We sell radio-controlled toys for children of three and up, and want a robot bee that runs across the living-room floor with light, sound and cold mist.
The 27 MHz handset exists already. It has two drive buttons, forward and reverse, and is not part of this job.

1. It reaches at least 0.3 m/s on a hard floor with fresh cells.
2. With only those two buttons, a child can turn it away from a wall: a quarter turn within half a metre.
3. Six legs and two wings move while it travels. The eyes and body light up, and mist leaves at the mouth.
4. One filling of tap water is at least 8 ml. Spilt water must not reach the electronics.
5. It fits a tray of 250 x 220 x 110 mm and weighs at most 360 g with cells and an empty tank.
6. It runs at 4.5 V on replaceable household cells, for at least an hour of play with mist half the time. The cells can be reached only with a tool.
7. The body passes over floor joints 3 mm high without touching.
8. Children will hold its moving parts while it runs; the drive must survive that. A leg takes 10 N at the foot and a wing 5 N, and both recover.
9. It meets EN 71-1, ASTM F963 and IEC 62115. Under the 67 N pull test a leg may stay bent but may not leave a sharp edge.
10. We plan 100,000 a year, at a factory cost of at most US$7 without handset and cells.
11. We are a plastics moulder with a hand assembly line. We have no two-colour presses and no ultrasonic welder. Electronics and motors are bought in.

## Design

**What the floor and the child ask**

I plan for about 300 g with cells, or 2.9 N. Rolling drag at a tenth of that is 0.3 N, so driving is easy. The hard cases come from hands: a moving part held fast, a wing pushed to its end, and a palm on the back. Water beside a circuit is the other risk. The cost aim allows one motor.

**Rolling, with legs for show**

Six walking legs would suit a bee. With a foot 75 mm from its pivot and 10 degrees of swing each way, a stroke covers about 25 mm. At 2.7 crank turns a second and two strokes a turn that gives 0.14 m/s, under half the target. So the bee rolls on two 25 mm driven wheels and one small front wheel, and the feet hang about 9 mm clear of the floor.

**Turning with two buttons**

A motor for each rear wheel would steer well, but it adds a motor and a bridge, and the handset has no command for it. A fixed front wheel never turns. I use a free swivel whose pivot lies 6 mm ahead of the wheel. Going forward it trails against a stop. In reverse it swings 45 degrees, always to the same side.

The forward stop holds it 1.5 degrees short of straight, so that reversing always throws it the right way. The price is a forward drift, ideally on a radius of 88 mm / tan 1.5° = 3.4 m, or 0.15 m aside in the first metre. Whether that is acceptable is still to be asked of the buyer. In reverse the wheel also stands 4 mm off the centreline, so the ideal turning radius is 90 mm / tan 46.5° - 4 mm = 81 mm.

Both rear wheels are fixed to one axle, so one must scrub. With two thirds of the weight at the rear, scrubbing resists with 2 N x 26 mm = 52 N mm times the grip. The front tyre offers about 1 N x 59 mm = 59 N mm times the grip. The margin is small, and all three tyres are the same TPE. If the front one slides in the test, the rear pair needs a harder grade.

**One motor for wheels, legs and wings**

A 130 motor is taken at 9,000 rpm and 1 mN m. The wheels should turn at about 260 rpm, which asks for 34.7:1. Two stages with ten-tooth pinions would need 59-tooth wheels, 30 mm across at module 0.5, and the gear case is only 30 mm high outside. Three 10:38 stages to a crankshaft, then 38:24 to the axle, fit.

- **Wheels:** 1 mN m x 34.7 x 0.91⁴ = 24 mN m, against 0.3 N x 12.5 mm = 4 mN m needed.
- **Crank:** 1 mN m x 54.9 x 0.91³ = 41 mN m. Rolling takes about 6 of this. Two sliders at an estimated 2 N and 3 mm throw take 12 at most.
- **Speed:** 260 rpm on a 12.5 mm radius is 0.34 m/s.

In the gearbox, the gear pins and the crankshaft are 2 mm steel, in grease. The axle is 2.5 mm. If a hand leans on the toy with 50 N, each rear wheel takes about 17 N, and the axle sees 17 N x 8 mm / 1.53 mm³ = 89 MPa, which is low for steel.

**When a child holds on**

The second gear is a ratchet clutch: sprung acetal arms inside a nylon wheel. It should slip at 18 mN m, or 28 if the grease has gone, against 36 mN m at motor stall. A held leg then meets 18 x 3.8 x 0.91 / 3 mm = 21 N from its slider at mid stroke, and more near the ends. The legs are polypropylene, which bends where a stiffer plastic would snap.

**Moving eight limbs from one crank**

Two opposed eccentrics push two flat sliders 3 mm each way, and each slider rocks three legs on 18 mm levers. All six legs are the same moulding; only their angles on the body differ. A slanted slot in one slider lifts a rod by 1.2 mm each way, which rocks both wings through about 15 degrees. A serpentine spring in the rod gives when a wing is pushed to its stop.

**Water beside a circuit**

The tank sits in the head, behind the mouth. A felt wick feeds a bought 16 mm piezo mesh disc. The inside is 21.2 x 36 x 13.9 mm, or 10.6 ml, and about 10 ml remains beside the fittings. The filler neck passes through the belly in an O-ring, so a spill at filling cannot run in beside it. A wall inside the back shell and a 2 mm drain hole are meant to keep stray water from the board.

When the bee stands on its wheels the plug is under the water. Its only vent is a 0.4 mm pinhole, in which surface tension holds 4 x 0.072 / 0.0004 = 720 Pa, or 73 mm of water. The water stands at most 42 mm above it.

**Cells, board and leads**

Motor and lamps with mist half the time draw about 0.65 A. AA cells should give some two hours at that; AAA cells would give about half and leave no margin. Three AAs lie side by side in the back, because the gearbox fills the belly below them. Ribs beside each plus contact keep a reversed cell off it. The cover has two captive screws.

One board carries receiver, motor bridge, sound and mist driver. Its four plugs have two, three, four and six ways, so none can be swapped. The leads let the shells part by 70 mm while plugged in. Motor, disc, speaker, switch, lamps, connectors, O-ring and screws are bought.

**Moulds for 100,000 a year**

Each moulding has one colour, so the body splits at a seam into a black belly and an orange back, and each carries half the stinger.

- **Shells, cover, saddle and tank:** moulded ABS with 1.4 to 1.6 mm walls and drafted bosses. The eye holes run along the same direction as the mouth, so their slides draw forward.
- **Gears, sliders, gear case and swivel:** moulded acetal, with gates kept off running faces; only the clutch wheel is nylon.
- **Windows and eyes:** moulded polycarbonate. Tyres and feelers are moulded TPE.
- **Shafts and pins:** headed from wire and knurled where they are pressed in.
- **Cell contacts:** stamped strip. Wings, seals and wick are die-cut.
- **Tank lid:** solvent-cemented on a lapped joint, as there is no ultrasonic welder.

**Building and opening it**

The gearbox is built first: the motor snaps in, the gears drop in on pins and shafts, the lid closes, and eccentrics and wheels are pressed on. The swivel goes into the belly from outside and is held by a pin from inside; gearbox, legs, sliders and tank follow from inside. Contacts, speaker and board go into the back. The leads are plugged in, the shells close, and eight screws go in from the belly. A pointed wing rod finds its guide through a funnel. The wings then drop into open cradles, under a saddle with two screws, so a wing can be replaced without opening the body. Cells and cover come last.

**Check against the brief**

1. Speed: met by calculation, 0.34 m/s at 9,000 rpm. Below about 7,900 rpm it falls under 0.3.
2. Turn: to be tested. The ideal quarter turn takes 0.13 m, but it depends on the front tyre's grip.
3. Moving limbs, lights and mist at the mouth: met in layout; the mist itself is to be tested.
4. Water: about 10 ml, met. Keeping spills from the electronics: not met yet, and to be tested once the openings below are closed, also with soapy water, which weakens the vent. At about 0.03 N/m the vent holds only 31 mm, so a full tank would drip; the pinhole must shrink to about 0.25 mm. The switch slot and both wheel slots are open in the belly, which faces up at filling: the switch needs a seal, and each wheel a closed well inside the shell.
5. Size: met, 220 x 193 mm with the legs swinging, and under 95 mm high with a wing at its upper stop. Mass: about 300 g by estimate, to be weighed.
6. Supply: 4.5 V and access by tool, met. An hour of play: to be tested.
7. Floor joints: met in layout, for a joint that is crossed and for one that runs lengthways beside a wheel. The gear hump clears the floor by 4 mm and the wheel guards by 3.5 mm. Their arches lie inside the tyres' outline, so at a crossing the wheels climb first. A lengthways joint sets their height: they reach 9 mm from the axle, which leaves 12.5 - 9 = 3.5 mm. At 9.8 mm they would hide a little more of each wheel, but clear the floor by only 2.7 mm and touch such a joint.
8. Held drive, 10 N on a leg and 5 N on a wing: to be tested. Clutch torque varies with grease: dry, a held leg meets 32 N at mid stroke. Lever pins and sliders must first be worked out for that, and for the ends of the stroke.
9. Standards: to be tested. I expect the 67 N pull to leave a leg bent.
10. Cost: not costed, so US$7 isn't shown; parts and hand assembly must be priced before moulds are ordered. One motor, passive steering, one leg mould and one board serve it.
11. Shop limits: met, with single-colour mouldings, screws, glue and solvent cement.

design.py (build123d, millimetres) builds the pieces and their assembly, and ends with product, the parts list, where each made piece names the folder of its shop programs. Its other words: bodies: what moves as one, the first standing still; joins: how the copies of a body hold; joints: a tree, each at 0 in the pose drawn; stops: copies that meet at the end of a range; loops: pins that close a linkage; couples: gears, screws, belts and cables; cables: drawn only; order: each copy with the way it comes from, and how far; show: about six seconds of the product at work; yearly: how many are made in a year; spec: the ratings, loads, sizes and flows of such a product; drives: what moves each axis. Part 1 of 3:

FILE: design.py
"""Radio-controlled misting robot bee, lying on its back: x runs to the head, z out of the belly."""

import math
from functools import cache

from build123d import *


# ---- Mouldings and screws
WALL, RIB, DRAFT, SLIGHT, PLAY = 1.6, 1.2, 0.7, 0.55, 0.15  # SLIGHT: the draft of ribs and bores; PLAY is a side
SCREW_D, SCREW_HEAD, LONG_SCREW, SHORT_SCREW = 2.2, 4.2, 8, 6.5
PILOT, CLEAR, BOSS_D, WELL_D, TUBE_D = 1.75, 2.5, 4.6, 4.6, 6.8
CAPTIVE_SCREW, WAIST = 11, (1.6, 6.2, 1.9)  # the cell cover's screws: length; their waist's size and length, and its hole
SHAFT_D, SHAFT_TIGHT, SHAFT_SNUG, SHAFT_FREE = 2, 1.93, 1.97, 2.2  # on a knurl in acetal, on a knurl in ABS, running in grease
LEAD_IN = 0.3
LAMP_HOLE = 3.05  # takes a 3 mm (T-1) lamp

# ---- Body. A plan is half an outline from the tail forward; a row is z, rear x, front x, half width, inset, bow
BELLY, SEAM, NECK_SEAM, SEAM_STEP, DECK = 79, 58.5, 65, 6.5, 26
CEILING = BELLY - WALL
ABDOMEN = [(-77, 0), (-77, 23.3), (-59, 30.5), (-40, 33.1), (-20, 33.6), (-3, 32), (5, 28.8), (12, 22.6)]
ABDOMEN_BELLY = [(BELLY, -77, 12, 33.6, 0, 0), (67, -79.3, 12.3, 34.6, 0, 0), (56, -79.9, 12.6, 35.2, 0, 1.5)]
ABDOMEN_BACK = [(68, -80.2, 13.4, 35.5, 0, 1.3), (SEAM, -79.8, 12.5, 35.1, 0, 1.2), (48, -79, 10.6, 34.7, 0, 1.2), (38, -76, 8, 34.2, 0, 1.8),
                (28, -68.5, 4.5, 32.8, 0, 2.2), (19, -58.5, 0, 29.2, 0, 2), (10, -47, -7, 20, 0, 1.5), (0, -35, -16, 8.5, 0, 1)]  # crown
PLATE_STEP, TAIL_PLATE, STRAPS = 0.9, -56.5, [(-32, -23), (-12, -4)]  # armour plates that stand proud of the abdomen
THORAX = [(0, 22), (9, 26.3), (22, 29.6), (38, 29), (56, 24.6), (66, 21)]
THORAX_BELLY = [(BELLY, 2, 65, 25.2), (73.5, 0, 66, 29.6), (62.5, -0.4, 66.4, 29.9)]
THORAX_BACK = [(67, -0.4, 66.4, 29.9), (46, 0.4, 65.6, 29), (35, 1, 65, 25.3), (DECK, 2, 64, 19)]
HEAD = [(55.3, 28.6), (58, 31.7), (69, 31), (81, 26), (96.6, 10.4)]
HEAD_BELLY = [(BELLY, 58.5, 92, 23.3), (73.5, 55.3, 96.6, 31.7), (62.5, 55.3, 96.6, 31.7, -0.4)]
HEAD_BACK = [(67, 55.3, 96.6, 31.7, -0.5), (35, 55.3, 96.6, 31.7, 2.2), (27, 59, 90, 21.5), (22, 62, 82, 13)]
POD_FACE = 37.7  # the fairings that carry the side windows: z and half outline
POD_BELLY = [(73.8, [(-58, 26), (-56, 29), (-50, 31), (-7, 31), (-2, 27)]), (73, [(-61, 26.5), (-57.5, 31.5), (-51.5, 35.4), (-5.5, 35.4), (0, 28)]),
             (70.5, [(-63, 27), (-59, 33.3), (-52.5, 37.4), (-4.6, 37.4), (1, 28.5)]), (63, [(-70, 25.5), (-65, 31.6), (-52.8, 37.6), (-4.3, 37.6), (1.5, 28.8)]),
             (61.5, [(-75, 24.6), (-66.2, 33), (-52.9, 37.65), (-4.2, 37.65), (1.7, 28.9)]), (56, [(-76, 24.5), (-66.6, 33.3), (-53.1, 37.75), (-4, 37.75), (2, 29)])]
POD_BACK = [(61, POD_BELLY[-1][1]), (54, [(-74, 24.6), (-65.8, 32.8), (-52.8, 37.6), (-4.3, 37.6), (1.5, 28.8)]),
            (42.5, [(-59, 27), (-55.5, 35), (-52, 37.3), (-7, 37.3), (-2, 28.5)]), (39, [(-55, 26), (-53, 28.5), (-50, 30), (-10, 30), (-6, 27)])]
LATCH, LATCH_TAB, LATCH_LOW = (-35.5, -16, 34.9, 77), (-27, -19.5, 36.4, 75), 66  # blocks on each flank: rear, front, face, top of the face
STING_TIP, STING_BASE, STING_NECK_R = -110, -88, 8
STING_CONE = [(-108.5, 3.9), (-105, 5.3), (-105, 5), (-104.4, 5.2), (-104.4, 5.5), (-93.3, 9.9), (-93.3, 9.5), (-92.7, 9.7), (-92.7, 10.1), (-89, 10.9), (-86, 10)]  # x, radius
STING_FIN = [(STING_TIP, 3.2), (STING_TIP + 1.2, 5.2), (STING_BASE - 1, 13), (STING_BASE + 3, 11.6)]
STING_RIDGE = [(STING_TIP + 0.4, 3.4), (STING_TIP + 1.6, 5.4), (STING_BASE - 2, 12.1), (STING_BASE + 2.5, 11.4)]
FIN_T, RIDGE_W = 2.7, 5.6
CHIN_REAR, CHIN_X, CHIN_HALF, SNOUT = 86, 100, 9.6, 57
JAW = [(86, 21.4), (103.5, 21.4), (110, 15), (110, 13.2), (91, 13.2)]
JAW_HOLLOW = [(89.8, 20.2), (103, 20.2), (108, 15.2), (108, 14.4), (95.6, 14.4)]
JAW_RELIEF, JAW_TOP, JAW_LOW = [(84.5, 24), (116, 24), (116, 10.9), (97.6, 10.9)], 74.5, 68
SHELL_SCREWS = [(-73.4, 20.3, SEAM, 15), (2.5, 25.4, SEAM, 16), (59, 27.7, NECK_SEAM, 12), (98.5, 6.7, NECK_SEAM, 9.1)]  # x, y, seam, depth of the pilot
SPIGOT = 2.5  # the back's bosses enter the belly's wells by this
SPLASH_WALL, WEEP = (67, 41), (74, 2)  # between the tank and the board: x, top; the hole that drains the crown: x, across
LABEL = (0, 44, 11, 0.5)  # rear, front, half width, depth

# ---- Windows and eyes
SIDE_WINDOW_X, SIDE_WINDOW, SIDE_NECK, SIDE_R = -29.5, (40.4, 18, 3), 14.6, 5.5  # length, height, rise; height where it passes the wall
SIDE_BARS, SIDE_BUTTONS, SIDE_RINGS = (-12.9, -4.3, 4.3, 12.9), [(8.6, 4.6), (15.7, 3.2)], (3.1, 1.8)  # rings: their radii
TAIL_WINDOW_Z, TAIL_WINDOW, TAIL_HOLE = 72.6, (24, 10, 1.3), (18, 5.6, 73.6)  # hole: width, height, z
TAIL_LAMP_UP, TAIL_LAMP_BACK = 1.2, 3.8
EYE_AT, EYE, EYE_PEG = (87.6, 49), (21, 27, 6.5), 5.4  # x and z on the cheek; width, height, rise
EYE_RINGS = [(0, 1, 16), (0.45, 0.9, 8), (0.82, 0.58, 8), (1, 0.24, 4)]  # the facets' corners: share of the rise, share of the size, number
MOUTH_Z, MOUTH_D = 52, 8
FEELER_AT, FEELER_PEG, FEELER_GRIP, FEELER_BARB, FEELER_SPLAY = (84, 9, 22.5), 4, 10, 0.8, 20

# ---- Wheels, with their guards, the hump over the axle gear and the ridge over the axle
AXLE_X, AXLE_Z = -33, 77.5
AXLE_L, CRANK_L, GEAR_PIN_L, WHEEL_PIN_L = 56, 27, 12, 10
AXLE_D, AXLE_COLLAR, CRANK_COLLAR = 2.5, (3.6, 0.9), 2.9  # between the wheels; the collars that gears and eccentric are pressed against
WHEEL_Y, WHEEL_R, WHEEL_W, RIM_R, TREADS = 26, 12.5, 5.6, 10, 44
BEAD, STRETCH = (0.5, 0.8), 0.97  # height and half width of the ring that keeps a tyre on its rim; a tyre's bore, as a share of the rim
GUARD, GUARD_SLOT, GUARD_TOP, GUARD_ARCH = (16.8, 19.5, 31), (14.4, 22.6, 29.5), 84, 9  # half length, inner y, outer y
HUMP_Y, HUMP_TOP, HUMP_FOOT, RIDGE_R = 5, 86, (-52.6, -20.5, 80.3), 2.6
HUMP = [(-52, 80), (-46.8, 85), (-45.6, 85.7, -44.2, HUMP_TOP), (-31.5, HUMP_TOP), (-27.3, 84.4, -24.3, 80)]  # four numbers: an arc through the first two
HUMP_ROOM = [(-50.2, CEILING - 1), (-50, 79.7), (-45.1, 84.6), (-31.7, 84.6), (-28.1, 83.3, -25.6, 79.6), (-25.4, CEILING - 1)]

# ---- Gear train: module 0.5, 10:38 three times to the crank, then 38:24 to the axle
MODULE, PINION, WHEEL, AXLE_GEAR, SHIFT, BACKLASH = 0.5, 10, 38, 24, 0.25, 0.1
CLOSER = 0.05  # the shafts of a 10:38 stage stand this much closer than the pitch circles ask, since the load pushes them apart in their play
STAGE, LAST_STAGE = MODULE * (PINION + WHEEL) / 2 - CLOSER, MODULE * (WHEEL + AXLE_GEAR) / 2


def step(point, length, degrees):
    return (point[0] + length * math.cos(math.radians(degrees)), point[1] + length * math.sin(math.radians(degrees)))


TO_CRANK, TO_SECOND, TO_FIRST, TO_MOTOR = -55, 210, 180, 200  # from each shaft to the next, in x and z
AXLE = (AXLE_X, AXLE_Z)
CRANK = step(AXLE, LAST_STAGE, TO_CRANK)
SECOND = step(CRANK, STAGE, TO_SECOND)
FIRST = step(SECOND, STAGE, TO_FIRST)
MOTOR = step(FIRST, STAGE, TO_MOTOR)
CASE_Y, CASE_WALL, LID_Y, CASE_TOP = 6.8, 1.3, 17.7, CEILING - 0.2
GEAR_W, CRANK_GEAR_W, PINION_W, GEAR_STEP, FIRST_Y = 2.2, 2.6, 3.4, 3, 8.6
LAST_Y, CRANK_END, GEARS_FROM = FIRST_Y + 2 * GEAR_STEP, LID_Y + CASE_WALL - CRANK_L, CASE_Y + CASE_WALL + PLAY
CLUTCH_W, CLUTCH_WEB, CLUTCH_HUB, CLUTCH_NOSE = 2.5, 0.9, 1.5, 1
NOTCHES, NOTCH_R, NOTCH_RAMP = 12, 7.1, 22
CLUTCH_ARM, CLUTCH_NM = (5.5, 75, 1.05), 0.018  # radius, span, width; the torque at which it slips in grease (0.028 if it runs dry; the motor stalls at 0.036)
CASE = [(-63.5, 66), (-47, CASE_TOP), (-17, CASE_TOP), (-12.2, 72), (-12.2, 56), (-18.5, 46.8), (-58, 46.8), (-63.5, 51)]
CASE_SCREWS, AXLE_LUG = [(-59.5, 65.5), (-42.5, 74.3), (-20.3, 50.3)], 3.4
CASE_EARS, EAR_Y, EAR_Z, EAR_T = (-66.5, -8), 13.5, 67, 2
KEEPER_Y, KEEPER_Z, KEEPER_SPAN = -18, 70.4, 5.6
WIRE_CLIP = (-12, -17, 58, 4.5)  # x, y, z of its tip, depth of its slot
MOTOR_CAN, MOTOR_SLEEVE, MOTOR_SHAFT = (20, 15, 25), 14, 9.5  # a 130 motor
MOTOR_HOOK = (3.6, 0.5, 0.3)  # width, catch, room for a long can
MOTOR_RPM, MOTOR_NM, MESH = 9000, 0.001, 0.91  # under load; the efficiency of one mesh
RATIO = (WHEEL / PINION) ** 3 * AXLE_GEAR / WHEEL

# ---- Legs: pivot x and splay toward the head; a leg's own x runs outward from its pivot
HIPS, HIP_Y = [(16, -18.5), (30, -6.5), (44, 21)], 21
HIP_LOW, HIP_TOP, HIP_POST, HIP_HUB = 59.5, 64.5, 4.6, 7.6
LEVER_L, LEVER_T, LEVER_END, LEVER_PIN, PIN_END, LEG_WALL = 18, 2.7, 2.2, 3.2, 59, 1.3
LEG_RIM = [(13.2, HIP_TOP), (17.5, 57.2), (23, 53.3), (33, 52.4), (45.3, 67.5), (46.8, 74.5), (49.5, 78.6, 55, 80.5), (77, 78.3)]
THIGH, THIGH_HALF = [(1, HIP_LOW), (3.8, HIP_LOW), (4.6, 57), (10.2, 56.4), (12.2, 50), (26, 45.5)], 3.9  # the underside
SHIN, SHIN_HALF = [(31, 44.2), (35, 45.6), (51.5, 64.6)], 3.3
KNEE = [(41.5, [(26.3, 2.7), (29, 3.4), (31.7, 2.7)]), (44, [(23.3, 3.6), (29, 5), (34.6, 3.5)]), (48.5, [(21.4, 4.3), (29, 5.8), (36.6, 3.9)]), (61, [(20.8, 4.5), (29, 6.1), (37.2, 4.1)])]
FOOT = [(63.5, [(45.6, 3.6), (49, 4.4), (52.5, 3), (54, 0.9)]), (69.5, [(44, 4.1), (52.5, 7), (59.5, 4.9), (62.8, 1.1)]),
        (75.5, [(43, 4.6), (55.5, 8.9), (66.5, 6.5), (71.6, 1.4)]), (82, [(42.5, 4.9), (57, 9.7), (69.5, 7.3), (75, 1.8)])]
LEG_RIBS, FOOT_RIB, TOE, SPUR = [(9, HIP_TOP), (18.5, 56.5), (29, 53)], (55, 77.4), (75.5, 76.7), (57.3, 64.3)  # x, z
HIP_RIB, FOOT_LIP, LEVER_FLANGE = (13, 63.3), (76.4, 0.5), 11.5  # outer x, z; z and step of the lip round a foot; reach of the lever's flanges
THROW, ECCENTRIC_D, SLIDER_Y, SLIDER_T, SLIDER_LOW, SLIDER_TOP, SLIDER_STAYS = 3, 11, 4.4, 3, 52, 61.5, (-3, 12)
FORK_LOW, FORK_ROOT, DOG, CRANK_STAY = 50, 5, 1, (6.4, 2.6)  # stay: half width, and how far it reaches past the shaft
RETAINER_TOP = SLIDER_LOW - PLAY

# ---- Wings; a wing's own y runs outward from its hinge
WING_HINGE_Y, WING_Z, DIHEDRAL, WING_BARREL, WING_BEARINGS, WING_LEVER = 12, 18, 12, 3, (18.4, 31.6), 9.3
WING_CRADLES, WING_PLAY, WING_SWING_IN = (9.5, *WING_BEARINGS), 0.1, 14  # the rearmost cradle lies behind the wing's weight
ROD_X, ROD_T, ROD_HALF, ROD_PIN, ROD_PIN_Z, RAMP = 12, 3, 4.6, 2.6, 56.7, 0.4
ROD_SPRING = (31, 7, 2, 0.85, 1)  # a serpentine: first z, beams, pitch, beam, bend
ROD_JAW, ROD_POINT, FUNNEL = 3.9, (5, 1.6, 0.9), (29.5, 33.5, 1.9)  # half width; the point's reach past the knobs, half width and thickness; throat, mouth, flare
SILL, EAVE = (17.2, 18.4, 22), (19, 12.35, 2.35)  # the wings' stops: inner y, outer y, z; outer y, z, thickness
ROOT_RIBS, ROOT_CRESTS = [(20.5, 16), (25, 24), (29.5, 24)], (3.4, -2.4)  # x and outer y; z on each face
WING_KNOB = step((WING_HINGE_Y, WING_Z), -WING_LEVER, -DIHEDRAL)
ROOT_T, FILM_T, CAP_AT, CAP_D, CAP_H, CAP_SEAT, FILM_PEG = 2.8, 0.4, (11.3, 34.6), 14.5, 3.8, 1.5, (13, 23)
ROOT = [(19.5, 0), (30.5, 0), (30.5, 8), (32.4, 21), (30, 28.5, 22.5, 33.5), (17.5, 39.5), (10, 45.2, -1.5, 46), (-0.8, 34, 4.3, 21.5), (10.5, 13, 19.5, 8.5)]
FILM = [(20, 29), (13, 41), (-0.7, 47.5), (-16.3, 51.4), (-35, 55.5), (-45.5, 55.6), (-51.3, 52.5), (-48.8, 43.8), (-41.6, 34), (-33, 26.6), (-16, 19.8), (0, 15), (14, 16)]
SADDLE, SADDLE_ROWS = [(5.8, 15.2), (8.2, 16.6), (35, 16.6), (38, 13)], [(DECK + 2, 5.7, 38.1, 16.7), (14, 6, 37.8, 16.4), (10, 8.5, 35, 10)]
SADDLE_SCREWS, SADDLE_SEAT, SADDLE_SPIGOT = (19.5, 28), 17.5, 2.5

# ---- Swivel
SWIVEL_X, DRUM_R, DRUM_TOP = 55, 17, 85.4
FRONT_R, FRONT_W, FRONT_SLOT, FRONT_RIM = 10.5, 4.4, (12.6, 3.6), 8.2
TRAIL, SWIVEL_RANGE, SWIVEL_BIAS = 6, 45, 1.5  # the pivot lies TRAIL ahead of the drum's centre; the drum swings to +y only, and stops just short of straight
PIVOT_X, FRONT_Z = SWIVEL_X + TRAIL, AXLE_Z + WHEEL_R - FRONT_R
BOWL_AT, BOWL, POCKET_FLOOR = (SWIVEL_X - 0.4, 0.9), [(16.1, BELLY), (15.1, 72.5), (11, 66.3)], 68.3  # radius, z
SWIVEL_STUB, THRUST_D, THRUST_Z, SWIVEL_END, STOP_R, STOP_PEG = 4.8, 3.2, 63.6, 50.6, 8, 3.6
PIVOT_L, PIVOT_HEAD, PIVOT_Z = 18, (3.6, 0.8), SWIVEL_END - 0.2

# ---- Switch
SWITCH_AT, SWITCH_WELL, SWITCH_Z, SWITCH_HOLES, SWITCH_TRAVEL, KNOB = (-56.2, -16.3), (7.4, 10.2, 74), 70.9, 15, 3, (3.4, 80.3)

# ---- Cells, board and speaker
CELL_L, CELL_D, CELL_PITCH, CELL_Z = 50.3, 14.3, 14.8, 34.5  # IEC LR6 (AA)
CELL_ROWS = [(CELL_PITCH, 1), (0, -1), (-CELL_PITCH, 1)]  # y, and the way along x that the plus end points
CONTACT_T, CONTACT_W, CONTACT_H, CONTACT_LINK, EYELET = 0.5, 6, 12.6, 2.5, 1
PLUS_GUARD = (6.5, 0.7, 32.3)  # ribs that only a cell's pip gets between: apart, proud of the plate, z of their tips
TAB_W, TAB_BEND, TAB_END, EYELET_BACK = 3.2, 70, 2.6, 1.55  # the tabs are bent over behind the bay's floor
CELL_SPRING = (4.8, 0.45, 4.5, 7.5)  # across, wire, fitted, free
BAY_REAR, BAY_HALF, BAY_FLOOR, SHELF = -62.5, 22.4, 41.9, 31
BAY_FRONT = BAY_REAR + 2 * CONTACT_T + CELL_L + CELL_SPRING[2]
BAY_ENDS = [(BAY_REAR, 1), (BAY_FRONT, -1)]  # x, and the way into the bay
COVER_SCREWS, COVER_RIBS = (BAY_REAR - 3.5, BAY_FRONT + 3.5), (-48, -19)
COVER_KEY = (BAY_FRONT + 2.9, 6.5, 11, 2.6)  # a tongue at the front only: x, from y, to y, depth
HATCH = [(BAY_REAR - 7.6, 6), (BAY_REAR - 0.6, BAY_HALF + 0.6), (BAY_FRONT + 0.6, BAY_HALF + 0.6), (BAY_FRONT + 7.6, 6)]
BOARD_X, BOARD_Z, BOARD, BOARD_CORNER, BOARD_HOLES = 40.5, 35, (48, 34, 1.6), 2, [(-20.5, 12.5), (13.5, -12.5)]
BOARD_RESTS = [(-14, -12.5), (13.5, 12.5)]  # clear of the sockets' pins
SOCKETS = {"supply": (2, -20, 4, 90), "mist": (3, 20, -5, 90), "head": (4, 4, -13, 0), "belly": (6, -20, -8.5, 270)}  # ways (no two alike), x, y, turn on the board
SOCKET, SOCKET_PITCH, SOCKET_OFFSET, PLUGGED, AERIAL_PAD = (3.9, 4.5, 6), 2, -0.55, 8, (9, 15)  # JST PH: length beyond the outer pins, width, height
SPEAKER_X, SPEAKER_D, SPEAKER_H, GRILLE = 43, 27, 4.8, (41, 44.5, 48, 51.5)

# ---- Filler plug
PLUG_X, PLUG_D, PLUG_SEAT, FILLER_D = 84, 14.4, 77.9, 6
PLUG_TAB, VENT_D = [(80.5, -3), (77.2, -10.2, 71.9, -16.5)], 0.4  # the vent holds 70 mm of water

# ---- Mist unit, 10 ml
TANK_REAR, TANK_FRONT, TANK_HALF, TANK_LOW, TANK_TOP, TANK_WALL, TANK_EAR = 73.6, 88.9, 12, 36, 74.8, 1.4, (77.5, 16, 68.5)
NECK_D, NECK_FOOT, NECK_RING, NECK_BORE, NECK_GLAND = 8, (9.6, 75.1), 1.5, 10.3, 76.9  # foot: across, z; an O-ring 8 x 1.5 is squeezed by 0.35 in the belly's bore, which ends at NECK_GLAND
LID_LAP, CEMENT = 2, 0.03  # the lid enters the tank by this, with this gap for solvent cement
DISC_D, DISC_T, SEAL_T, SEAL_FITTED, NOZZLE_SCREW = 16, 0.6, 1, 0.8, (5.5, -12)
DISC_STACK, NOZZLE_SEAT, SEAL_RING = DISC_T + 2 * SEAL_FITTED, 1.5, (4.6, DISC_D / 2 - 0.25)
DISC_SEAT, SEAL_BEAD = DISC_D + 0.3, (0.5, 0.7, 0.25)  # the bead that the tank presses into the seal: width at its crest and at its foot, height
LEAD_WAY, LEAD_WIDE, LEAD_HIGH, DISC_JOINT = -2, 4.2, 2.8, (0.9, -5.9, 1.4, 0.9)  # the way for the disc's leads; their solder joints: to each side, y, across, high
WICK_T, WICK_BACK, WICK_END, WICK_SPRING = 5, 81.5, 72.2, (5, 0.3, 10)  # spring: across, wire, free
WICK_LEG = (75, 80, 62)  # rear, front, z of the bend: it stands behind the filler

SIDES = (1, -1)


# ---------------------------------------------------------------- shapes that the pieces share
def lean(depth, draft=DRAFT):
    return abs(depth) * math.tan(math.radians(draft))


def path(points, plane=Plane.XY, close=True):
    """Lines through the points; an entry of four numbers is an arc through the first two to the last two."""
    at, edges = lambda p: plane.from_local_coords((p[-2], p[-1], 0)), []
    for a, b in zip(points, points[1:] + points[:close]):
        edges.append(Edge.make_three_point_arc(at(a), at(b[:2]), at(b)) if len(b) == 4 else Edge.make_line(at(a), at(b)))
    return Wire(edges)


def across(profile, y0, y1):
    """A profile in x and z, drawn along y."""
    return Solid.extrude(Face(path(profile, Plane.XZ.offset(-y0))), (0, y1 - y0, 0))


def post(x, y, d, root, tip, draft=DRAFT):
    """A drafted boss or cored hole along z, d across at its tip."""
    plane = Plane((x, y, root), x_dir=(1, 0, 0), z_dir=(0, 0, tip - root))
    return Solid.make_cone(d / 2 + lean(tip - root, draft), d / 2, abs(tip - root), plane) if draft else Solid.make_cylinder(d / 2, abs(tip - root), plane)


def pilot(x, y, mouth, end):
    """The drafted hole that a tapping screw bites in."""
    return post(x, y, PILOT - 2 * lean(end - mouth, SLIGHT), mouth - math.copysign(1, end - mouth), end, SLIGHT)


def lead_in(x, y, d, mouth, way, size=LEAD_IN):
    """The chamfer at the mouth of a hole that runs this way along z."""
    return Solid.make_cone(d / 2 + size + 0.1, d / 2 - 0.1, size + 0.2, Plane((x, y, mouth - way * 0.1), x_dir=(1, 0, 0), z_dir=(0, 0, way)))


def spigot(x, y, root, tip):
    """The chamfered end of a boss, which finds its socket."""
    r, point = BOSS_D / 2, 2 * LEAD_IN
    return Pos(x, y) * turned([(0, root), (r, root), (r, tip - 1.5 * point), (r - point, tip), (0, tip)], Axis.Z, Plane.XZ)


def pad(x0, x1, y0, y1, root, tip, radius=0, draft=DRAFT):
    """A drafted rib, block or pocket along z, of these sizes at its tip."""
    wires = []
    for z, more in ((root, lean(tip - root, draft)), (tip, 0)):
        wire = Wire.make_rect(abs(x1 - x0) + 2 * more, abs(y1 - y0) + 2 * more, Plane(((x0 + x1) / 2, (y0 + y1) / 2, z)))
        wires.append(Face(wire).fillet_2d(radius + more, wire.vertices()).outer_wire() if radius else wire)
    return Solid.make_loft(wires, ruled=True)


def shrunk(points, inset):
    """A clockwise outline, moved inward."""
    out = []
    for a, p, b in zip(points[-1:] + points, points, points[1:] + points[:1]):
        u, v = (Vector(*p) - Vector(*a)).normalized(), (Vector(*b) - Vector(*p)).normalized()
        out.append(tuple(Vector(*p) + Vector(u.Y + v.Y, -u.X - v.X) * (inset / (1 + u.dot(v))))[:2])
    return out


def mirrored(half):
    return list(half) + [(x, -y) for x, y in reversed(half) if y]


def level(half, z, inset, smooth):
    """A level outline, the same on both sides. It flows through the points listed in smooth and has corners at the others."""
    points = [Vector(*p, z) for p in shrunk(mirrored(half), inset)]
    order = [*range(len(half)), *(k for k in reversed(range(len(half))) if half[k][1])]
    corners = [i for i, k in enumerate(order) if k not in smooth]
    runs = [(points * 2)[a:b + 1] for a, b in zip(corners, corners[1:] + [corners[0] + len(points)])]
    return Wire([Edge.make_line(*run) if len(run) == 2 else Edge.make_spline(run) for run in runs])


def lobe(levels, smooth=(), inset=0, lift=0, ruled=True):
    return Solid.make_loft([level(half, z + lift, inset, smooth) for z, half in levels], ruled)


def scaled(plan, rows):
    """The plan, stretched to each row."""
    levels, (x0, _), (x1, _), widest = [], plan[0], plan[-1], max(y for _, y in plan)
    for z, rear, front, half, inset, bow in ((*row, 0, 0)[:6] for row in rows):
        points = [(rear + (x - x0) * (front - rear) / (x1 - x0) - bow * (y == 0), y * half / widest) for x, y in plan]
        levels.append((z, shrunk(mirrored(points), inset)[:len(plan)] if inset else points))
    return levels


def tapered(outline, root, tip, draft=DRAFT):
    """A clockwise outline, true at its root and drafted toward its tip."""
    return Solid.make_loft([path(shrunk(outline, inset), Plane.XY.offset(z)) for z, inset in ((root, 0), (tip, lean(tip - root, draft)))], ruled=True)


def turned(profile, axis, plane):
    return Solid.revolve(Face(path(profile, plane)), 360, axis)


def both(*solids):
    """The solids and their mirror images on the other flank."""
    return [*solids, *(s.mirror(Plane.XZ) for s in solids)]


def fused(first, *others):
    return first.fuse(*others).clean()


def clipped(solids, inside):
    """What lies within a form, of bosses and ribs that run out into a wall."""
    return [part for solid in solids for part in solid.intersect(inside).solids()]


def back_side():
    """All that lies on the back's side of the seam."""
    return across([(-150, -40), (-150, SEAM), (SEAM_STEP - 0.5, SEAM), (SEAM_STEP + 0.5, NECK_SEAM), (150, NECK_SEAM), (150, -40)], -80, 80)


def sting(side, depth):
    """Half of the stinger: a cone with two ring grooves, between a flat fin and a ridge."""
    axis, plane = Axis((0, 0, SEAM), (1, 0, 0)), Plane((0, 0, SEAM), x_dir=(1, 0, 0), z_dir=(0, side, 0))
    (x0, r0), (x1, r1), neck = STING_CONE[0], STING_CONE[-2], STING_NECK_R - depth
    if depth:
        return [turned([(x0 + depth / 2, 0), (x0 + depth / 2, r0 - depth + 0.2), (x1, r1 - depth), (STING_BASE, neck), (-74, neck), (-74, 0)], axis, plane)]
    cone = turned([(x0, 0), *STING_CONE, (STING_CONE[-1][0] + 0.6, neck), (-76, neck), (-76, 0)], axis, plane)
    fin = tapered(mirrored(STING_FIN), SEAM - side, SEAM + side * FIN_T, 4)
    crest = across([(STING_RIDGE[0][0] - 0.2, SEAM - side), *((x, SEAM + side * h) for x, h in STING_RIDGE), (STING_RIDGE[-1][0] + 0.3, SEAM - side)], -9, 9)
    return [cone, fin, *clipped([crest], pad(-120, -80, -RIDGE_W / 2, RIDGE_W / 2, SEAM - 2 * side, SEAM + 13 * side, draft=2))]


def chin(depth, tip):
    """The block between the jaws, with its two screw towers."""
    x, y = SHELL_SCREWS[-1][:2]
    way = math.copysign(1, tip - NECK_SEAM)
    root, tip = NECK_SEAM - way * (2 + depth), tip - way * depth
    towers = both(post(x, y, TUBE_D + (way < 0) * 0.2 - 2 * depth, root, tip)) if depth < WALL else []
    return [pad(CHIN_REAR, CHIN_X - depth, depth - CHIN_HALF, CHIN_HALF - depth, root, tip), *towers]


@cache
def belly_form(depth=0):
    """The belly's skin, or the surface that lies depth under it."""
    abdomen, flow = scaled(ABDOMEN, ABDOMEN_BELLY), (0, 2, 3, 4, 5, 6)
    tail = clipped([lobe(abdomen, flow, depth, -depth)], pad(-100, TAIL_PLATE - depth, -50, 50, 40, 90))
    rear, front, face, top = LATCH
    latch = lobe([(BELLY, [(rear + 0.4, face - 1.6), (front - 0.4, face - 1.6)]), (top, [(rear, face), (front, face)]), (LATCH_LOW, [(rear - 0.2, face + 0.2), (front + 0.2, face + 0.2)])], (), depth, -depth)
    tab = [] if depth else [pad(*LATCH_TAB[:2], -LATCH_TAB[2], LATCH_TAB[2], LATCH_LOW + 2, LATCH_TAB[3], draft=2)]
    return fused(lobe(abdomen, flow, depth + PLATE_STEP, -depth), *tail, lobe(POD_BELLY, (), depth, -depth), latch, *tab, lobe(scaled(THORAX, THORAX_BELLY), (1, 2, 3, 4), depth, -depth),
                 lobe(scaled(HEAD, HEAD_BELLY), (2,), depth, -depth), *chin(depth, BELLY), *sting(1, depth))


@cache
def back_form(depth=0):
    """The back's skin, or the surface that lies depth under it."""
    abdomen, flow, lift = scaled(ABDOMEN, ABDOMEN_BACK), (0, 2, 3, 4, 5, 6), depth * 0.85
    bands = [pad(rear + depth, front - depth, -50, 50, 75, -5) for rear, front in [(-100, TAIL_PLATE), *([] if depth else STRAPS)]]
    plates = clipped(bands, lobe(abdomen, flow, depth, lift, False))
    return fused(lobe(abdomen, flow, depth + PLATE_STEP, lift + PLATE_STEP * 0.7, False), *plates, lobe(POD_BACK, (), depth, depth), lobe(scaled(THORAX, THORAX_BACK), (1, 2, 3, 4), depth, depth),
                 lobe(scaled(HEAD, HEAD_BACK), (2,), depth, depth), *chin(depth, SNOUT), *sting(-1, depth))


def jaw_reliefs():
    """The jaws' undersides stand clear of the seam."""
    return both(tapered(JAW_RELIEF, NECK_SEAM - 1, JAW_LOW, 15))


def window_notches():
    length, radius = SIDE_WINDOW[0] + 2 * PLAY, SIDE_R + PLAY
    wire = Wire.make_rect(length, SIDE_NECK + 2 * PLAY, Plane((SIDE_WINDOW_X, POD_FACE - 2.5, SEAM), x_dir=(1, 0, 0), z_dir=(0, 1, 0)))
    return both(Solid.extrude(Face(wire).fillet_2d(radius, wire.vertices()), (0, 40, 0)))


def tail_hole():
    width, height, z = TAIL_HOLE
    return Plane((-75, 0, z), x_dir=(0, 1, 0), z_dir=(-1, 0, 0)) * pad(-width / 2, width / 2, -height / 2, height / 2, 0, 70, 1.5, 0)


def wheel_slots():
    half, inner, outer = GUARD_SLOT
    return both(pad(AXLE_X - half, AXLE_X + half, inner, outer, CEILING - 0.5, GUARD_TOP + 5, 2))


def hump_room():
    return across(HUMP_ROOM, 0, 30).intersect(pad(-60, -20, HUMP_Y + WALL, LID_Y + CASE_WALL + PLAY, CEILING - 2, HUMP_TOP)).solid()


def axle_groove():
    r = AXLE_D / 2 + 0.2
    return across([(AXLE_X - r, CEILING - 0.3), (AXLE_X - r, AXLE_Z), (AXLE_X, AXLE_Z + r, AXLE_X + r, AXLE_Z), (AXLE_X + r, CEILING - 0.3)], -WHEEL_Y, WHEEL_Y)


def bowl(depth=0):
    """The well that the swivel turns in, or the surface that lies depth under it."""
    (r0, z0), (r1, z1), (r2, z2) = BOWL
    top = z0 + 1 if depth < WALL else CEILING + 0.3
    return Pos(*BOWL_AT) * turned([(0, top), (r0 + depth + (top - z0) * (r0 - r1) / (z0 - z1), top), (r1 + depth, z1 - depth / 2), (r2 + depth / 2, z2 - depth), (0, z2 - depth)], Axis.Z, Plane.XZ)


def keyhole(half_width, radius, root, tip):
    """The outline of the filler plug: a disc with a bent, square-ended pull tab."""
    tab = path(PLUG_TAB, Plane.XY.offset(root), close=False).edge()
    more = radius - PLUG_D / 2
    left, right = ([tab.position_at(t) + tab.tangent_at(t).cross(Vector(0, 0, s * half_width)) + tab.tangent_at(t) * more * (t == 1) for t in (0, 0.5, 1)] for s in SIDES)
    with BuildPart() as shape:
        with BuildSketch(Plane.XY.offset(root)):
            add(Face(path([(left[0].X, left[0].Y), (left[1].X, left[1].Y, left[2].X, left[2].Y), (right[2].X, right[2].Y), (right[1].X, right[1].Y, right[0].X, right[0].Y)])))
            with Locations((PLUG_X, 0)):
                Circle(radius)
        extrude(amount=tip - root, dir=(0, 0, 1))
    return shape.part.solid()


def switch_well(depth=0):
    (x, y), (a, b, floor) = SWITCH_AT, SWITCH_WELL
    return pad(x - a / 2 - depth, x + a / 2 + depth, y - b / 2 - depth, y + b / 2 + depth, BELLY + 1 if depth < RIB else CEILING + 0.3, floor - depth)


def stop_slot(depth=0):
    """A blind groove in the bowl's floor, whose ends stop the swivel; or the surface that lies depth under it."""
    ends, floor = [step((PIVOT_X, 0), STOP_R, 180 - SWIVEL_BIAS - turn) for turn in (0.9, SWIVEL_RANGE / 2, SWIVEL_RANGE - 0.9)], BOWL[-1][1]
    with BuildPart() as slot:
        with BuildSketch(Plane.XY.offset(floor - 1.7 - depth)):
            SlotArc(path([ends[0], (*ends[1], *ends[2])], close=False), STOP_PEG + 2 * PLAY + 2 * depth)
        extrude(amount=2.2)
    return slot.part.solid()


def forked(half, at, slot, root, tip):
    """The outline of a rib whose tip is slotted up to z = at."""
    slim = lean(tip - root, SLIGHT)
    return [(-half - slim, root), (half + slim, root), (half, tip), (slot / 2 + 0.1, tip), (slot / 2, at), (0, at + slot / 2, -slot / 2, at), (-slot / 2 - 0.1, tip), (-half, tip)]


def forked_rib(half, at, slot, tip):
    """It hangs from the belly, square to y."""
    root = CEILING + 0.3
    return across(forked(half, at, slot, root, tip), -2, 2).intersect(pad(-20, 20, -0.5, 0.5, root, tip, draft=SLIGHT)).solid()


def belly_bosses():
    """x, y, the boss's end and the pilot's end, for the screws that hold the works to the belly."""
    (x, y), top = SWITCH_AT, CEILING + 0.2
    return [*((x, EAR_Y, EAR_Z, top) for x in CASE_EARS), *((AXLE_X + s * KEEPER_SPAN, KEEPER_Y, KEEPER_Z, top) for s in SIDES),
            *((x, y + s * SWITCH_HOLES / 2, SWITCH_Z, top) for s in SIDES), *((TANK_EAR[0], s * TANK_EAR[1], TANK_EAR[2], PLUG_SEAT - 1.4) for s in SIDES),
            *((x, s * HIP_Y, HIP_LOW - PLAY, top - 1) for x, _ in HIPS for s in SIDES)]


@cache
def make_belly_shell():
    half, inner, outer = GUARD
    reach = math.sqrt(GUARD_ARCH ** 2 - (GUARD_TOP - AXLE_Z) ** 2)
    guard_side = [(AXLE_X - 20, 70), (AXLE_X - 20, GUARD_TOP), (AXLE_X - reach, GUARD_TOP), (AXLE_X, AXLE_Z + GUARD_ARCH, AXLE_X + reach, GUARD_TOP), (AXLE_X + 20, GUARD_TOP), (AXLE_X + 20, 70)]
    screws = [(x, s * y, seam) for x, y, seam, _ in SHELL_SCREWS for s in SIDES]
    hips, ceiling = [(x, s * HIP_Y) for x, _ in HIPS for s in SIDES], CEILING + 0.3
    with BuildPart() as shell:
        add(belly_form())
        add(both(tapered(JAW, NECK_SEAM - 0.5, JAW_TOP)))
        add([back_side(), belly_form(WALL)], mode=Mode.SUBTRACT)
        add([*jaw_reliefs(), *both(tapered(JAW_HOLLOW, JAW_TOP + 0.5, JAW_LOW + 1.3))], mode=Mode.SUBTRACT)
        # Wheel guards, the hump over the axle gear and the ridge over the axle
        add(both(*clipped([across(guard_side, 0, 40)], pad(AXLE_X - half, AXLE_X + half, inner, outer, BELLY - 0.5, GUARD_TOP + 4, 4))))
        add(pad(*HUMP_FOOT[:2], HUMP_Y - 0.6, inner + 0.4, BELLY - 0.5, HUMP_FOOT[2], 0.6))
        add(clipped([across(HUMP, 0, 30)], pad(-60, -20, HUMP_Y, inner + 0.8, BELLY, HUMP_TOP + 1)))
        add(Solid.make_cylinder(RIDGE_R, inner + HUMP_Y + 1.5, Plane((AXLE_X, HUMP_Y + 0.5, AXLE_Z), x_dir=(0, 0, -1), z_dir=(0, -1, 0))).split(Plane.XY.offset(BELLY - 0.6)))
        add([*wheel_slots(), hump_room(), axle_groove()], mode=Mode.SUBTRACT)
        # Inside: closed swivel bowl with its bearing, switch well, the plug's seat with its gland, screw towers, bosses, leg posts, slider stays, the crankshaft's outer bearing, wire clip
        add([bowl(WALL), stop_slot(RIB), post(PIVOT_X, 0, 2 * STOP_R - STOP_PEG - 2, BOWL[-1][1] - 1, THRUST_Z - 1.4), post(PIVOT_X, 0, BOSS_D, THRUST_Z - 1, SWIVEL_END)])
        add([switch_well(RIB), keyhole(4.3, PLUG_D / 2 + 1.5, PLUG_SEAT - 1.4, ceiling), post(PLUG_X, 0, NECK_BORE + 2.8, PLUG_SEAT - 1, TANK_TOP + 0.3)])
        add(clipped([post(x, y, TUBE_D - 0.1, BELLY, seam) for x, y, seam in screws], belly_form(WALL / 2)))
        add([post(x, y, BOSS_D, ceiling, end) for x, y, end, _ in belly_bosses()])
        add([pad(x - HIP_HUB / 2 + 0.3, x + HIP_HUB / 2 - 0.3, y - 0.45, y + 0.45, ceiling, HIP_TOP + PLAY, draft=SLIGHT) for x, y in hips])
        add([pad(x - 0.45, x + 0.45, -SLIDER_Y - 3, SLIDER_Y + 3, ceiling, SLIDER_TOP + PLAY, draft=SLIGHT) for x in SLIDER_STAYS])
        (half, past), (x, y, tip, deep) = CRANK_STAY, WIRE_CLIP
        add([Pos(CRANK[0], -SLIDER_Y - SLIDER_T / 2 - 0.9) * forked_rib(half, CRANK[1], SHAFT_FREE, CRANK[1] - past), Location((x, y, 0), 90) * forked_rib(3.5, tip + deep - 1, 1.8, tip)])
        # Recesses and holes
        rear, front, width, depth = LABEL
        add([pad(rear, front, -width, width, BELLY + 1, BELLY - depth), keyhole(3.1, PLUG_D / 2 + 0.3, PLUG_SEAT, BELLY + 1), switch_well()], mode=Mode.SUBTRACT)
        add([bowl(), *window_notches(), tail_hole()], mode=Mode.SUBTRACT)
        (x, y), slot = SWITCH_AT, KNOB[0] / 2 + 0.3
        add([post(PIVOT_X, 0, SWIVEL_STUB + 0.8, BOWL[-1][1] + 1, THRUST_Z), post(PIVOT_X, 0, SHAFT_FREE, THRUST_Z + 1, SWIVEL_END - 1, 0), lead_in(PIVOT_X, 0, SHAFT_FREE, SWIVEL_END, 1), stop_slot(),
             pad(x - slot, x + slot, y - slot - SWITCH_TRAVEL / 2, y + slot + SWITCH_TRAVEL / 2, BELLY, SWITCH_Z + 1, draft=0)], mode=Mode.SUBTRACT)
        add([post(PLUG_X, 0, NECK_D + 2 * PLAY, BELLY, TANK_TOP, 0), post(PLUG_X, 0, NECK_BORE, TANK_TOP, NECK_GLAND, 0), lead_in(PLUG_X, 0, NECK_BORE, TANK_TOP + 0.3, 1, 0.5)], mode=Mode.SUBTRACT)
        add([post(x, y, WELL_D, BELLY + 1, seam + SPIGOT + WALL, SLIGHT) for x, y, seam in screws], mode=Mode.SUBTRACT)
        add([hole for x, y, seam in screws for hole in (post(x, y, BOSS_D + 0.3, seam - 1, seam + SPIGOT, 0), lead_in(x, y, BOSS_D + 0.3, seam, 1))], mode=Mode.SUBTRACT)
        add([post(x, y, CLEAR, seam, BELLY, 0) for x, y, seam in screws] + [pilot(x, y, end, deep) for x, y, end, deep in belly_bosses()], mode=Mode.SUBTRACT)
    return shell.part


def hatch(depth=0):
    """The opening of the cell bay and the bay itself, or the surface that lies depth under them."""
    mouth = Solid.make_loft([path(shrunk(mirrored(HATCH), -depth - lean(z - SHELF)), Plane.XY.offset(z)) for z in (-30, SHELF + depth)], ruled=True)
    return [mouth, pad(BAY_REAR - depth, BAY_FRONT + depth, -BAY_HALF - depth, BAY_HALF + depth, SHELF - 1, BAY_FLOOR + depth)]


def leg_notches():
    notch = Solid.make_loft([path(mirrored([(2, 4.7 + more), (12, 6.6 + more)]), Plane.XY.offset(z)) for z, more in ((THIGH[3][1] - 0.3, 0), (NECK_SEAM + 2, 0.2))], ruled=True)
    return [place * notch for place in leg_places()]


def leg_places():
    return [Location((x, s * HIP_Y, 0), s * (90 - splay)) for s in SIDES for x, splay in HIPS]


def cheek(side):
    """The flat of the head that an eye sits on; its z points out."""
    (z0, *_, inset0), (z1, *_, inset1) = HEAD_BACK[:2]
    (x, z), slope = EYE_AT, (inset1 - inset0) / (z0 - z1)
    y = sum(HEAD[-1]) - (inset0 + slope * (z0 - z)) * math.sqrt(2) - x
    return Plane((x, side * y, z), x_dir=(1, -side, 0), z_dir=(1, side, -slope * math.sqrt(2)))


def eye_holes():
    """They run along x, as the mouth does."""
    centres = [cheek(s).from_local_coords((0, 0, -WALL / 2)) for s in SIDES]
    return [Solid.make_cylinder(EYE_PEG / 2 + 0.25, 70, Plane(centre - Vector(5, 0, 0), x_dir=(0, 1, 0), z_dir=(1, 0, 0))) for centre in centres]


def mouth():
    return Solid.make_cylinder(MOUTH_D / 2, 60, Plane((HEAD[-1][0] - 3.6, 0, MOUTH_Z), x_dir=(0, 1, 0), z_dir=(1, 0, 0)))


def rod_hole(root, tip, more=PLAY, draft=SLIGHT):
    return pad(ROD_X - ROD_T / 2 - more, ROD_X + ROD_T / 2 + more, -ROD_HALF - more, ROD_HALF + more, root, tip, draft=draft)


def funnel():
    """It gathers the wing rod's point from 3 off centre as the shells close."""
    throat, mouth_z, flare = FUNNEL
    return rod_hole(mouth_z + 0.2, throat, 0.1, math.degrees(math.atan(flare / (mouth_z - throat))))


def plus_guards():
    """A cell that lies the wrong way round rests on them, clear of the plate."""
    apart, proud, tip = PLUS_GUARD
    ribs = []
    for y, way in CELL_ROWS:
        wall = BAY_FRONT if way > 0 else BAY_REAR
        face = wall - way * (CONTACT_T + proud)
        side = [(wall + way * 0.5, BAY_FLOOR + 0.3), (face - way * 0.1, BAY_FLOOR + 0.3), (face, tip + 1.2), (wall, tip), (wall + way * 0.5, tip)]
        ribs += [across(side, y - 9, y + 9).intersect(pad(wall - 3, wall + 3, y + s * apart / 2, y + s * (apart / 2 + RIB), BAY_FLOOR + 1, tip - 1, draft=SLIGHT)).solid() for s in SIDES]
    return ribs


def polarity_marks():
    """A plus and a minus under each cell (IEC 62115)."""
    middle, reach = (BAY_REAR + BAY_FRONT) / 2, CELL_L / 2 - 4
    bars = [(middle + end * way * reach, y, a, b) for y, way in CELL_ROWS for end, a, b in ((1, 2.5, 0.5), (1, 0.5, 2.5), (-1, 0.5, 2.5))]
    return [pad(x - a, x + a, y - b, y + b, BAY_FLOOR - 0.2, BAY_FLOOR + 0.3, draft=0) for x, y, a, b in bars]


def cover_key(root, tip, more=0):
    x, y0, y1, _ = COVER_KEY
    return pad(x - 0.5 - more, x + 0.5 + more, y0 - more, y1 + more, root, tip, draft=SLIGHT)


def hinge_bores():
    return both(Solid.make_cylinder(WING_BARREL / 2 + WING_PLAY, WING_CRADLES[-1] - WING_CRADLES[0] + 2, Plane((WING_CRADLES[0] - 1, WING_HINGE_Y, WING_Z), x_dir=(0, 0, 1), z_dir=(1, 0, 0))))


@cache
def make_back_shell():
    mid, deck, bite = back_form(WALL / 2), DECK + WALL - 0.3, SHELF - WALL + WAIST[1]
    screws = [(x, s * y, seam, deep) for x, y, seam, deep in SHELL_SCREWS for s in SIDES]
    feelers, board = [(FEELER_AT[0], s * FEELER_AT[1]) for s in SIDES], [(BOARD_X + x, y) for x, y in BOARD_HOLES + BOARD_RESTS]
    with BuildPart() as shell:
        add(back_form().intersect(back_side()).solid())
        add(back_form(WALL), mode=Mode.SUBTRACT)
        # Cell bay with its screw bosses, cell ribs and guards
        add(clipped([fused(*hatch(WALL))], mid))
        add([post(x, 0, BOSS_D, SHELF + 1, SHELF + CAPTIVE_SCREW + 0.4) for x in COVER_SCREWS])
        add(hatch(), mode=Mode.SUBTRACT)
        add([pad(BAY_REAR + 10, BAY_FRONT - 10, y - 0.5, y + 0.5, BAY_FLOOR + 0.3, BAY_FLOOR - 3, draft=8) for y in (CELL_PITCH / 2, -CELL_PITCH / 2)] + plus_guards())
        # Bosses for the shell screws, the feelers and the board; splash wall; speaker seat; guide of the wing rod
        add(clipped([*(post(x, y, BOSS_D, 10, seam - 0.3, SLIGHT) for x, y, seam, _ in screws), pad(SPLASH_WALL[0] - 0.45, SPLASH_WALL[0] + 0.45, -40, 40, 20, SPLASH_WALL[1], draft=SLIGHT)], mid))
        add([spigot(x, y, seam - 0.5, seam + SPIGOT) for x, y, seam, _ in screws])
        add([post(x, y, FEELER_PEG + 2.6, FEELER_AT[2] + 6, tip) for x, y in feelers for tip in (FEELER_AT[2], FEELER_AT[2] + FEELER_GRIP)])
        add([post(x, y, BOSS_D, deck, BOARD_Z) for x, y in board] + [rod_hole(deck, FUNNEL[1], FUNNEL[2] + 0.7)])
        add(post(SPEAKER_X, 0, SPEAKER_D + 2.4, deck, DECK + 4) - post(SPEAKER_X, 0, SPEAKER_D + 0.2, DECK + 5, deck - 1, 0))
        # On the deck: cradles of the wing hinges, sills that stop the wings, bosses for the saddle
        add(both(*(pad(x - 0.6, x + 0.6, WING_HINGE_Y - 2.6, WING_HINGE_Y + 2.5, DECK + 0.3, WING_Z) for x in WING_CRADLES),
                 pad(WING_BEARINGS[0] + 1.3, WING_BEARINGS[1] - 1.3, *SILL[:2], DECK + 0.3, SILL[2])))
        add([post(x, 0, BOSS_D, DECK + 0.3, SADDLE_SEAT) for x in SADDLE_SCREWS])
        # Openings
        add([*window_notches(), *leg_notches(), *eye_holes(), mouth(), rod_hole(FUNNEL[1], DECK - 0.2), funnel(), *hinge_bores()], mode=Mode.SUBTRACT)
        add([*polarity_marks(), cover_key(SHELF - 0.5, SHELF + WALL + 0.5, 0.25), post(WEEP[0], 0, WEEP[1], DECK, HEAD_BACK[-1][0] - 1, 0)], mode=Mode.SUBTRACT)
        add([pad(x - 0.8, x + 0.8, -7, 7, DECK - 1, DECK + 2, 0.7, 0) for x in GRILLE], mode=Mode.SUBTRACT)
        add([pad(x, x + way * (CONTACT_T + 0.2), y - TAB_W / 2 - 0.1, y + TAB_W / 2 + 0.1, BAY_FLOOR - 0.1, BAY_FLOOR + 2, draft=0) for x, way in BAY_ENDS for y, _ in CELL_ROWS], mode=Mode.SUBTRACT)
        add([*(pilot(x, y, seam + SPIGOT, seam + SPIGOT - deep) for x, y, seam, deep in screws), *(pilot(x, y, BOARD_Z, deck + 0.3) for x, y in board),
             *(pilot(x, 0, bite, SHELF + CAPTIVE_SCREW - 0.8) for x in COVER_SCREWS), *(post(x, 0, CLEAR, SHELF - 1, bite, SLIGHT) for x in COVER_SCREWS), *(pilot(x, 0, SADDLE_SEAT, DECK) for x in SADDLE_SCREWS),
             *(post(x, y, FEELER_PEG - 0.1, FEELER_AT[2] + FEELER_GRIP + 0.1, FEELER_AT[2] - 0.1, SLIGHT) for x, y in feelers)], mode=Mode.SUBTRACT)
    return shell.part


@cache
def make_cell_cover():
    outline, mid = Solid.extrude(Face(path(shrunk(mirrored(HATCH), PLAY), Plane.XY.offset(-5))), (0, 0, SHELF + 4.8)), back_form(WALL / 2)
    cradles = [Solid.make_cylinder(CELL_D / 2 + PLAY, CELL_L, Plane((BAY_REAR, y, CELL_Z), x_dir=(0, 0, 1), z_dir=(1, 0, 0))) for y, _ in CELL_ROWS]
    with BuildPart() as cover:
        add(back_form().intersect(outline).solid())
        add(back_form(WALL), mode=Mode.SUBTRACT)
        add(clipped([*(post(x, 0, TUBE_D - 0.3, 5, SHELF, SLIGHT) for x in COVER_SCREWS), cover_key(5, SHELF + COVER_KEY[3])], mid))
        add(clipped([pad(x - 0.45, x + 0.45, -19, 19, -2, CELL_Z - 4, draft=SLIGHT).cut(*cradles) for x in COVER_RIBS], mid))  # hold the cells down
        add([post(x, 0, WELL_D - 0.1, 0, SHELF - WALL, SLIGHT) for x in COVER_SCREWS], mode=Mode.SUBTRACT)
        add([post(x, 0, WAIST[2], SHELF - 3, SHELF + 1, 0) for x in COVER_SCREWS], mode=Mode.SUBTRACT)  # narrower than the thread, to keep the screws captive
    return cover.part


def saddle_form(depth=0):
    return lobe(scaled(SADDLE, SADDLE_ROWS), (), depth, depth)


def arm_notches():
    return both(pad(WING_BEARINGS[0] + 0.85, WING_BEARINGS[1] - 0.85, 11, 40, DECK + 1, EAVE[1]))


@cache
def make_saddle():
    """Its towers find the back's bosses, and its ribs then cap the wings' cradles."""
    mid, skirt = saddle_form(WALL / 2), SADDLE_SEAT + SADDLE_SPIGOT
    with BuildPart() as saddle:
        add(saddle_form().split(Plane.XY.offset(DECK), Keep.BOTTOM))
        add(both(pad(WING_BEARINGS[0] + 1.2, WING_BEARINGS[1] - 1.2, 9, EAVE[0], EAVE[1], EAVE[1] - EAVE[2])))  # eaves that stop the wings
        add([saddle_form(WALL), *arm_notches()], mode=Mode.SUBTRACT)
        add(clipped([*both(*(pad(x - 0.6, x + 0.6, WING_HINGE_Y - 4, 20, 4, WING_Z - WING_PLAY) for x in WING_CRADLES)), *(post(x, 0, TUBE_D + 0.2, 4, skirt) for x in SADDLE_SCREWS)], mid))
        add([*hinge_bores(), *(hole for x in SADDLE_SCREWS for hole in (post(x, 0, BOSS_D + 0.2, skirt + 1, SADDLE_SEAT), lead_in(x, 0, BOSS_D + 0.3, skirt, -1, 0.5)))], mode=Mode.SUBTRACT)
        add([post(x, 0, WELL_D, 4, SADDLE_SEAT - WALL) for x in SADDLE_SCREWS], mode=Mode.SUBTRACT)
        add([post(x, 0, CLEAR, 4, SADDLE_SEAT + 1, 0) for x in SADDLE_SCREWS], mode=Mode.SUBTRACT)
    return saddle.part

# ---------------------------------------------------------------- windows, eyes, feelers
@cache
def make_side_window():
    """Its lips lie outside the wall and its end tabs inside. It is cemented to the belly, and the closed shells trap it."""
    (length, height, rise), inside = SIDE_WINDOW, -WALL - 0.3
    with BuildPart() as window:
        with BuildSketch():
            RectangleRounded(length, height, SIDE_R)
        extrude(amount=rise, taper=14)
        with BuildSketch():
            RectangleRounded(length, SIDE_NECK, SIDE_R)
        extrude(amount=inside - RIB + 0.2)
        with BuildSketch(Plane.XY.offset(inside)):
            Rectangle(length + 3.6, 3.2)
        extrude(amount=-RIB + 0.2)
        with BuildSketch(Plane.XY.offset(rise)):  # panes between the bars
            RectangleRounded(length - 4, height - 4, SIDE_R - 2)
            with Locations(*((x, 0) for x in SIDE_BARS)):
                Rectangle(1.4, height, mode=Mode.SUBTRACT)
        extrude(amount=-0.7, mode=Mode.SUBTRACT)
        with BuildSketch(Plane.XY.offset(rise - 0.7)):  # two lens rings in each full pane
            with GridLocations(SIDE_BARS[1] - SIDE_BARS[0], 1, len(SIDE_BARS) - 1, 1):
                for r in SIDE_RINGS:
                    Circle(r)
                    Circle(r - 0.7, mode=Mode.SUBTRACT)
        extrude(amount=0.35)
        add(pad(1.4 - length / 2, length / 2 - 1.4, 1.4 - SIDE_NECK / 2, SIDE_NECK / 2 - 1.4, -4, 1, SIDE_R - 1.4), mode=Mode.SUBTRACT)
        add([post(0, 0, 5.2, 1.2, -4.4), *(post(s * x, 0, d, 1.2, 0, 35) for s in SIDES for x, d in SIDE_BUTTONS)])  # lamp socket, lens buttons
        add(post(0, 0, LAMP_HOLE, -5, 1, 0), mode=Mode.SUBTRACT)
    return window.part


@cache
def make_tail_window():
    length, height, rise = TAIL_WINDOW
    with BuildPart() as window:
        with BuildSketch():
            RectangleRounded(length, height, 2.6)
        extrude(amount=rise + 0.4, taper=10)
        with BuildSketch(Plane.XY.offset(rise + 0.4)):
            RectangleRounded(length - 2.8, height - 2.8, 1.4)
            with GridLocations(5.5, 1, 3, 1):
                Rectangle(1, height, mode=Mode.SUBTRACT)
            Rectangle(length, 0.8, mode=Mode.SUBTRACT)
        extrude(amount=-0.5, mode=Mode.SUBTRACT)
        add([post(0, TAIL_LAMP_UP, 5.1, 0.2, -TAIL_LAMP_BACK, SLIGHT), *(post(s * (TAIL_HOLE[0] / 2 - 1.5), TAIL_LAMP_UP, 2.4, 0.2, -2) for s in SIDES)])
        add(post(0, TAIL_LAMP_UP, LAMP_HOLE, -6, 0.4, 0), mode=Mode.SUBTRACT)
    return window.part


def eye_dome(depth=0):
    """Cut in facets."""
    width, height, rise = EYE
    corners = [(up, size, 2 * math.pi * (k + n % 2 / 2) / count) for n, (up, size, count) in enumerate(EYE_RINGS) for k in range(count)]
    return ConvexPolyhedron([((width / 2 * size - depth * 0.9) * math.cos(a), (height / 2 * size - depth * 0.9) * math.sin(a), rise * up - depth * 0.8) for up, size, a in corners], mode=Mode.PRIVATE)


@cache
def make_eye():
    with BuildPart() as eye:
        add(eye_dome())
        add(eye_dome(1.4), mode=Mode.SUBTRACT)
        add([post(0, 0, EYE_PEG, EYE[2] - 0.8, 0), post(0, 0, EYE_PEG, 0, -WALL, 0)])
        add(post(0, 0, LAMP_HOLE, -3, EYE[2] - 1.6, 0), mode=Mode.SUBTRACT)
    return eye.part


@cache
def make_feeler():
    drop, r = FEELER_AT[2], FEELER_PEG / 2
    with BuildPart() as feeler:
        with BuildSketch(Plane.XZ):  # barbed peg and collar
            Polygon((0, FEELER_GRIP + 2.8), (r - 0.6, FEELER_GRIP + 2.8), (r + FEELER_BARB, FEELER_GRIP + 0.9), (r + FEELER_BARB, FEELER_GRIP), (r, FEELER_GRIP), (r, 0),
                    (r + 1.1, 0), (r + 1.1, -1.4), (r + 0.1, -3), (0, -3), align=None)
        revolve(axis=Axis.Z)
        add(Solid.make_cone(r, r - 0.4, drop - 5.5, Plane((0, 0, -1.5), x_dir=(0, 1, 0), z_dir=(0.24, 0, -1))))
        with BuildSketch(Plane.XZ):  # club
            add(Face(path([(4, -drop), (0.5, 3.5 - drop, 4, 7 - drop), (8, 5.2 - drop), (20, 7.6 - drop), (23, 4.8 - drop, 20, 1.6 - drop), (10, -drop)])))
        extrude(amount=r - 0.1, both=True, taper=6)
    return feeler.part


# ---------------------------------------------------------------- legs and their drive
def channel(underside, half, depth=0):
    """A bar with a bevelled underside, along x; with depth, the room inside it."""
    sections = []
    for x, z in shrunk([(underside[0][0] - 1, 200), *underside, (underside[-1][0] + 1, 200)][::-1], depth)[-2:0:-1] if depth else underside:
        wide = lambda at: half - depth + (at - HIP_LOW) * math.tan(math.radians(DRAFT))
        bevel = 1.2 - depth / 2
        sections.append(path([(wide(BELLY), BELLY), (wide(z + bevel), z + bevel), (wide(z + bevel) - bevel, z), (bevel - wide(z + bevel), z), (-wide(z + bevel), z + bevel), (-wide(BELLY), BELLY)], Plane.YZ.offset(x)))
    return Solid.make_loft(sections, ruled=True)


def above_leg():
    return across([(-40, HIP_TOP), *LEG_RIM, (110, LEG_RIM[-1][1]), (110, 120), (-40, 120)], -40, 40)


def foot_lip(depth):
    """The top of the foot's wall steps outward."""
    z, out = FOOT_LIP
    return lobe(FOOT, (1, 2), depth - out, depth * 0.9, False).split(Plane.XY.offset(z + depth * 0.6))


def leg_room(depth):
    thigh = channel(THIGH[2:], THIGH_HALF, depth)
    x, z = LEG_RIM[4]
    ankle = pad(x - 0.5, x + 3, -2.9, 2.9, z + 8, z - 1.2, draft=8)
    return fused(thigh, lobe(KNEE, (1,), depth, depth), channel(SHIN, SHIN_HALF, depth), lobe(FOOT, (1, 2), depth, depth * 0.9, False), foot_lip(depth), ankle)
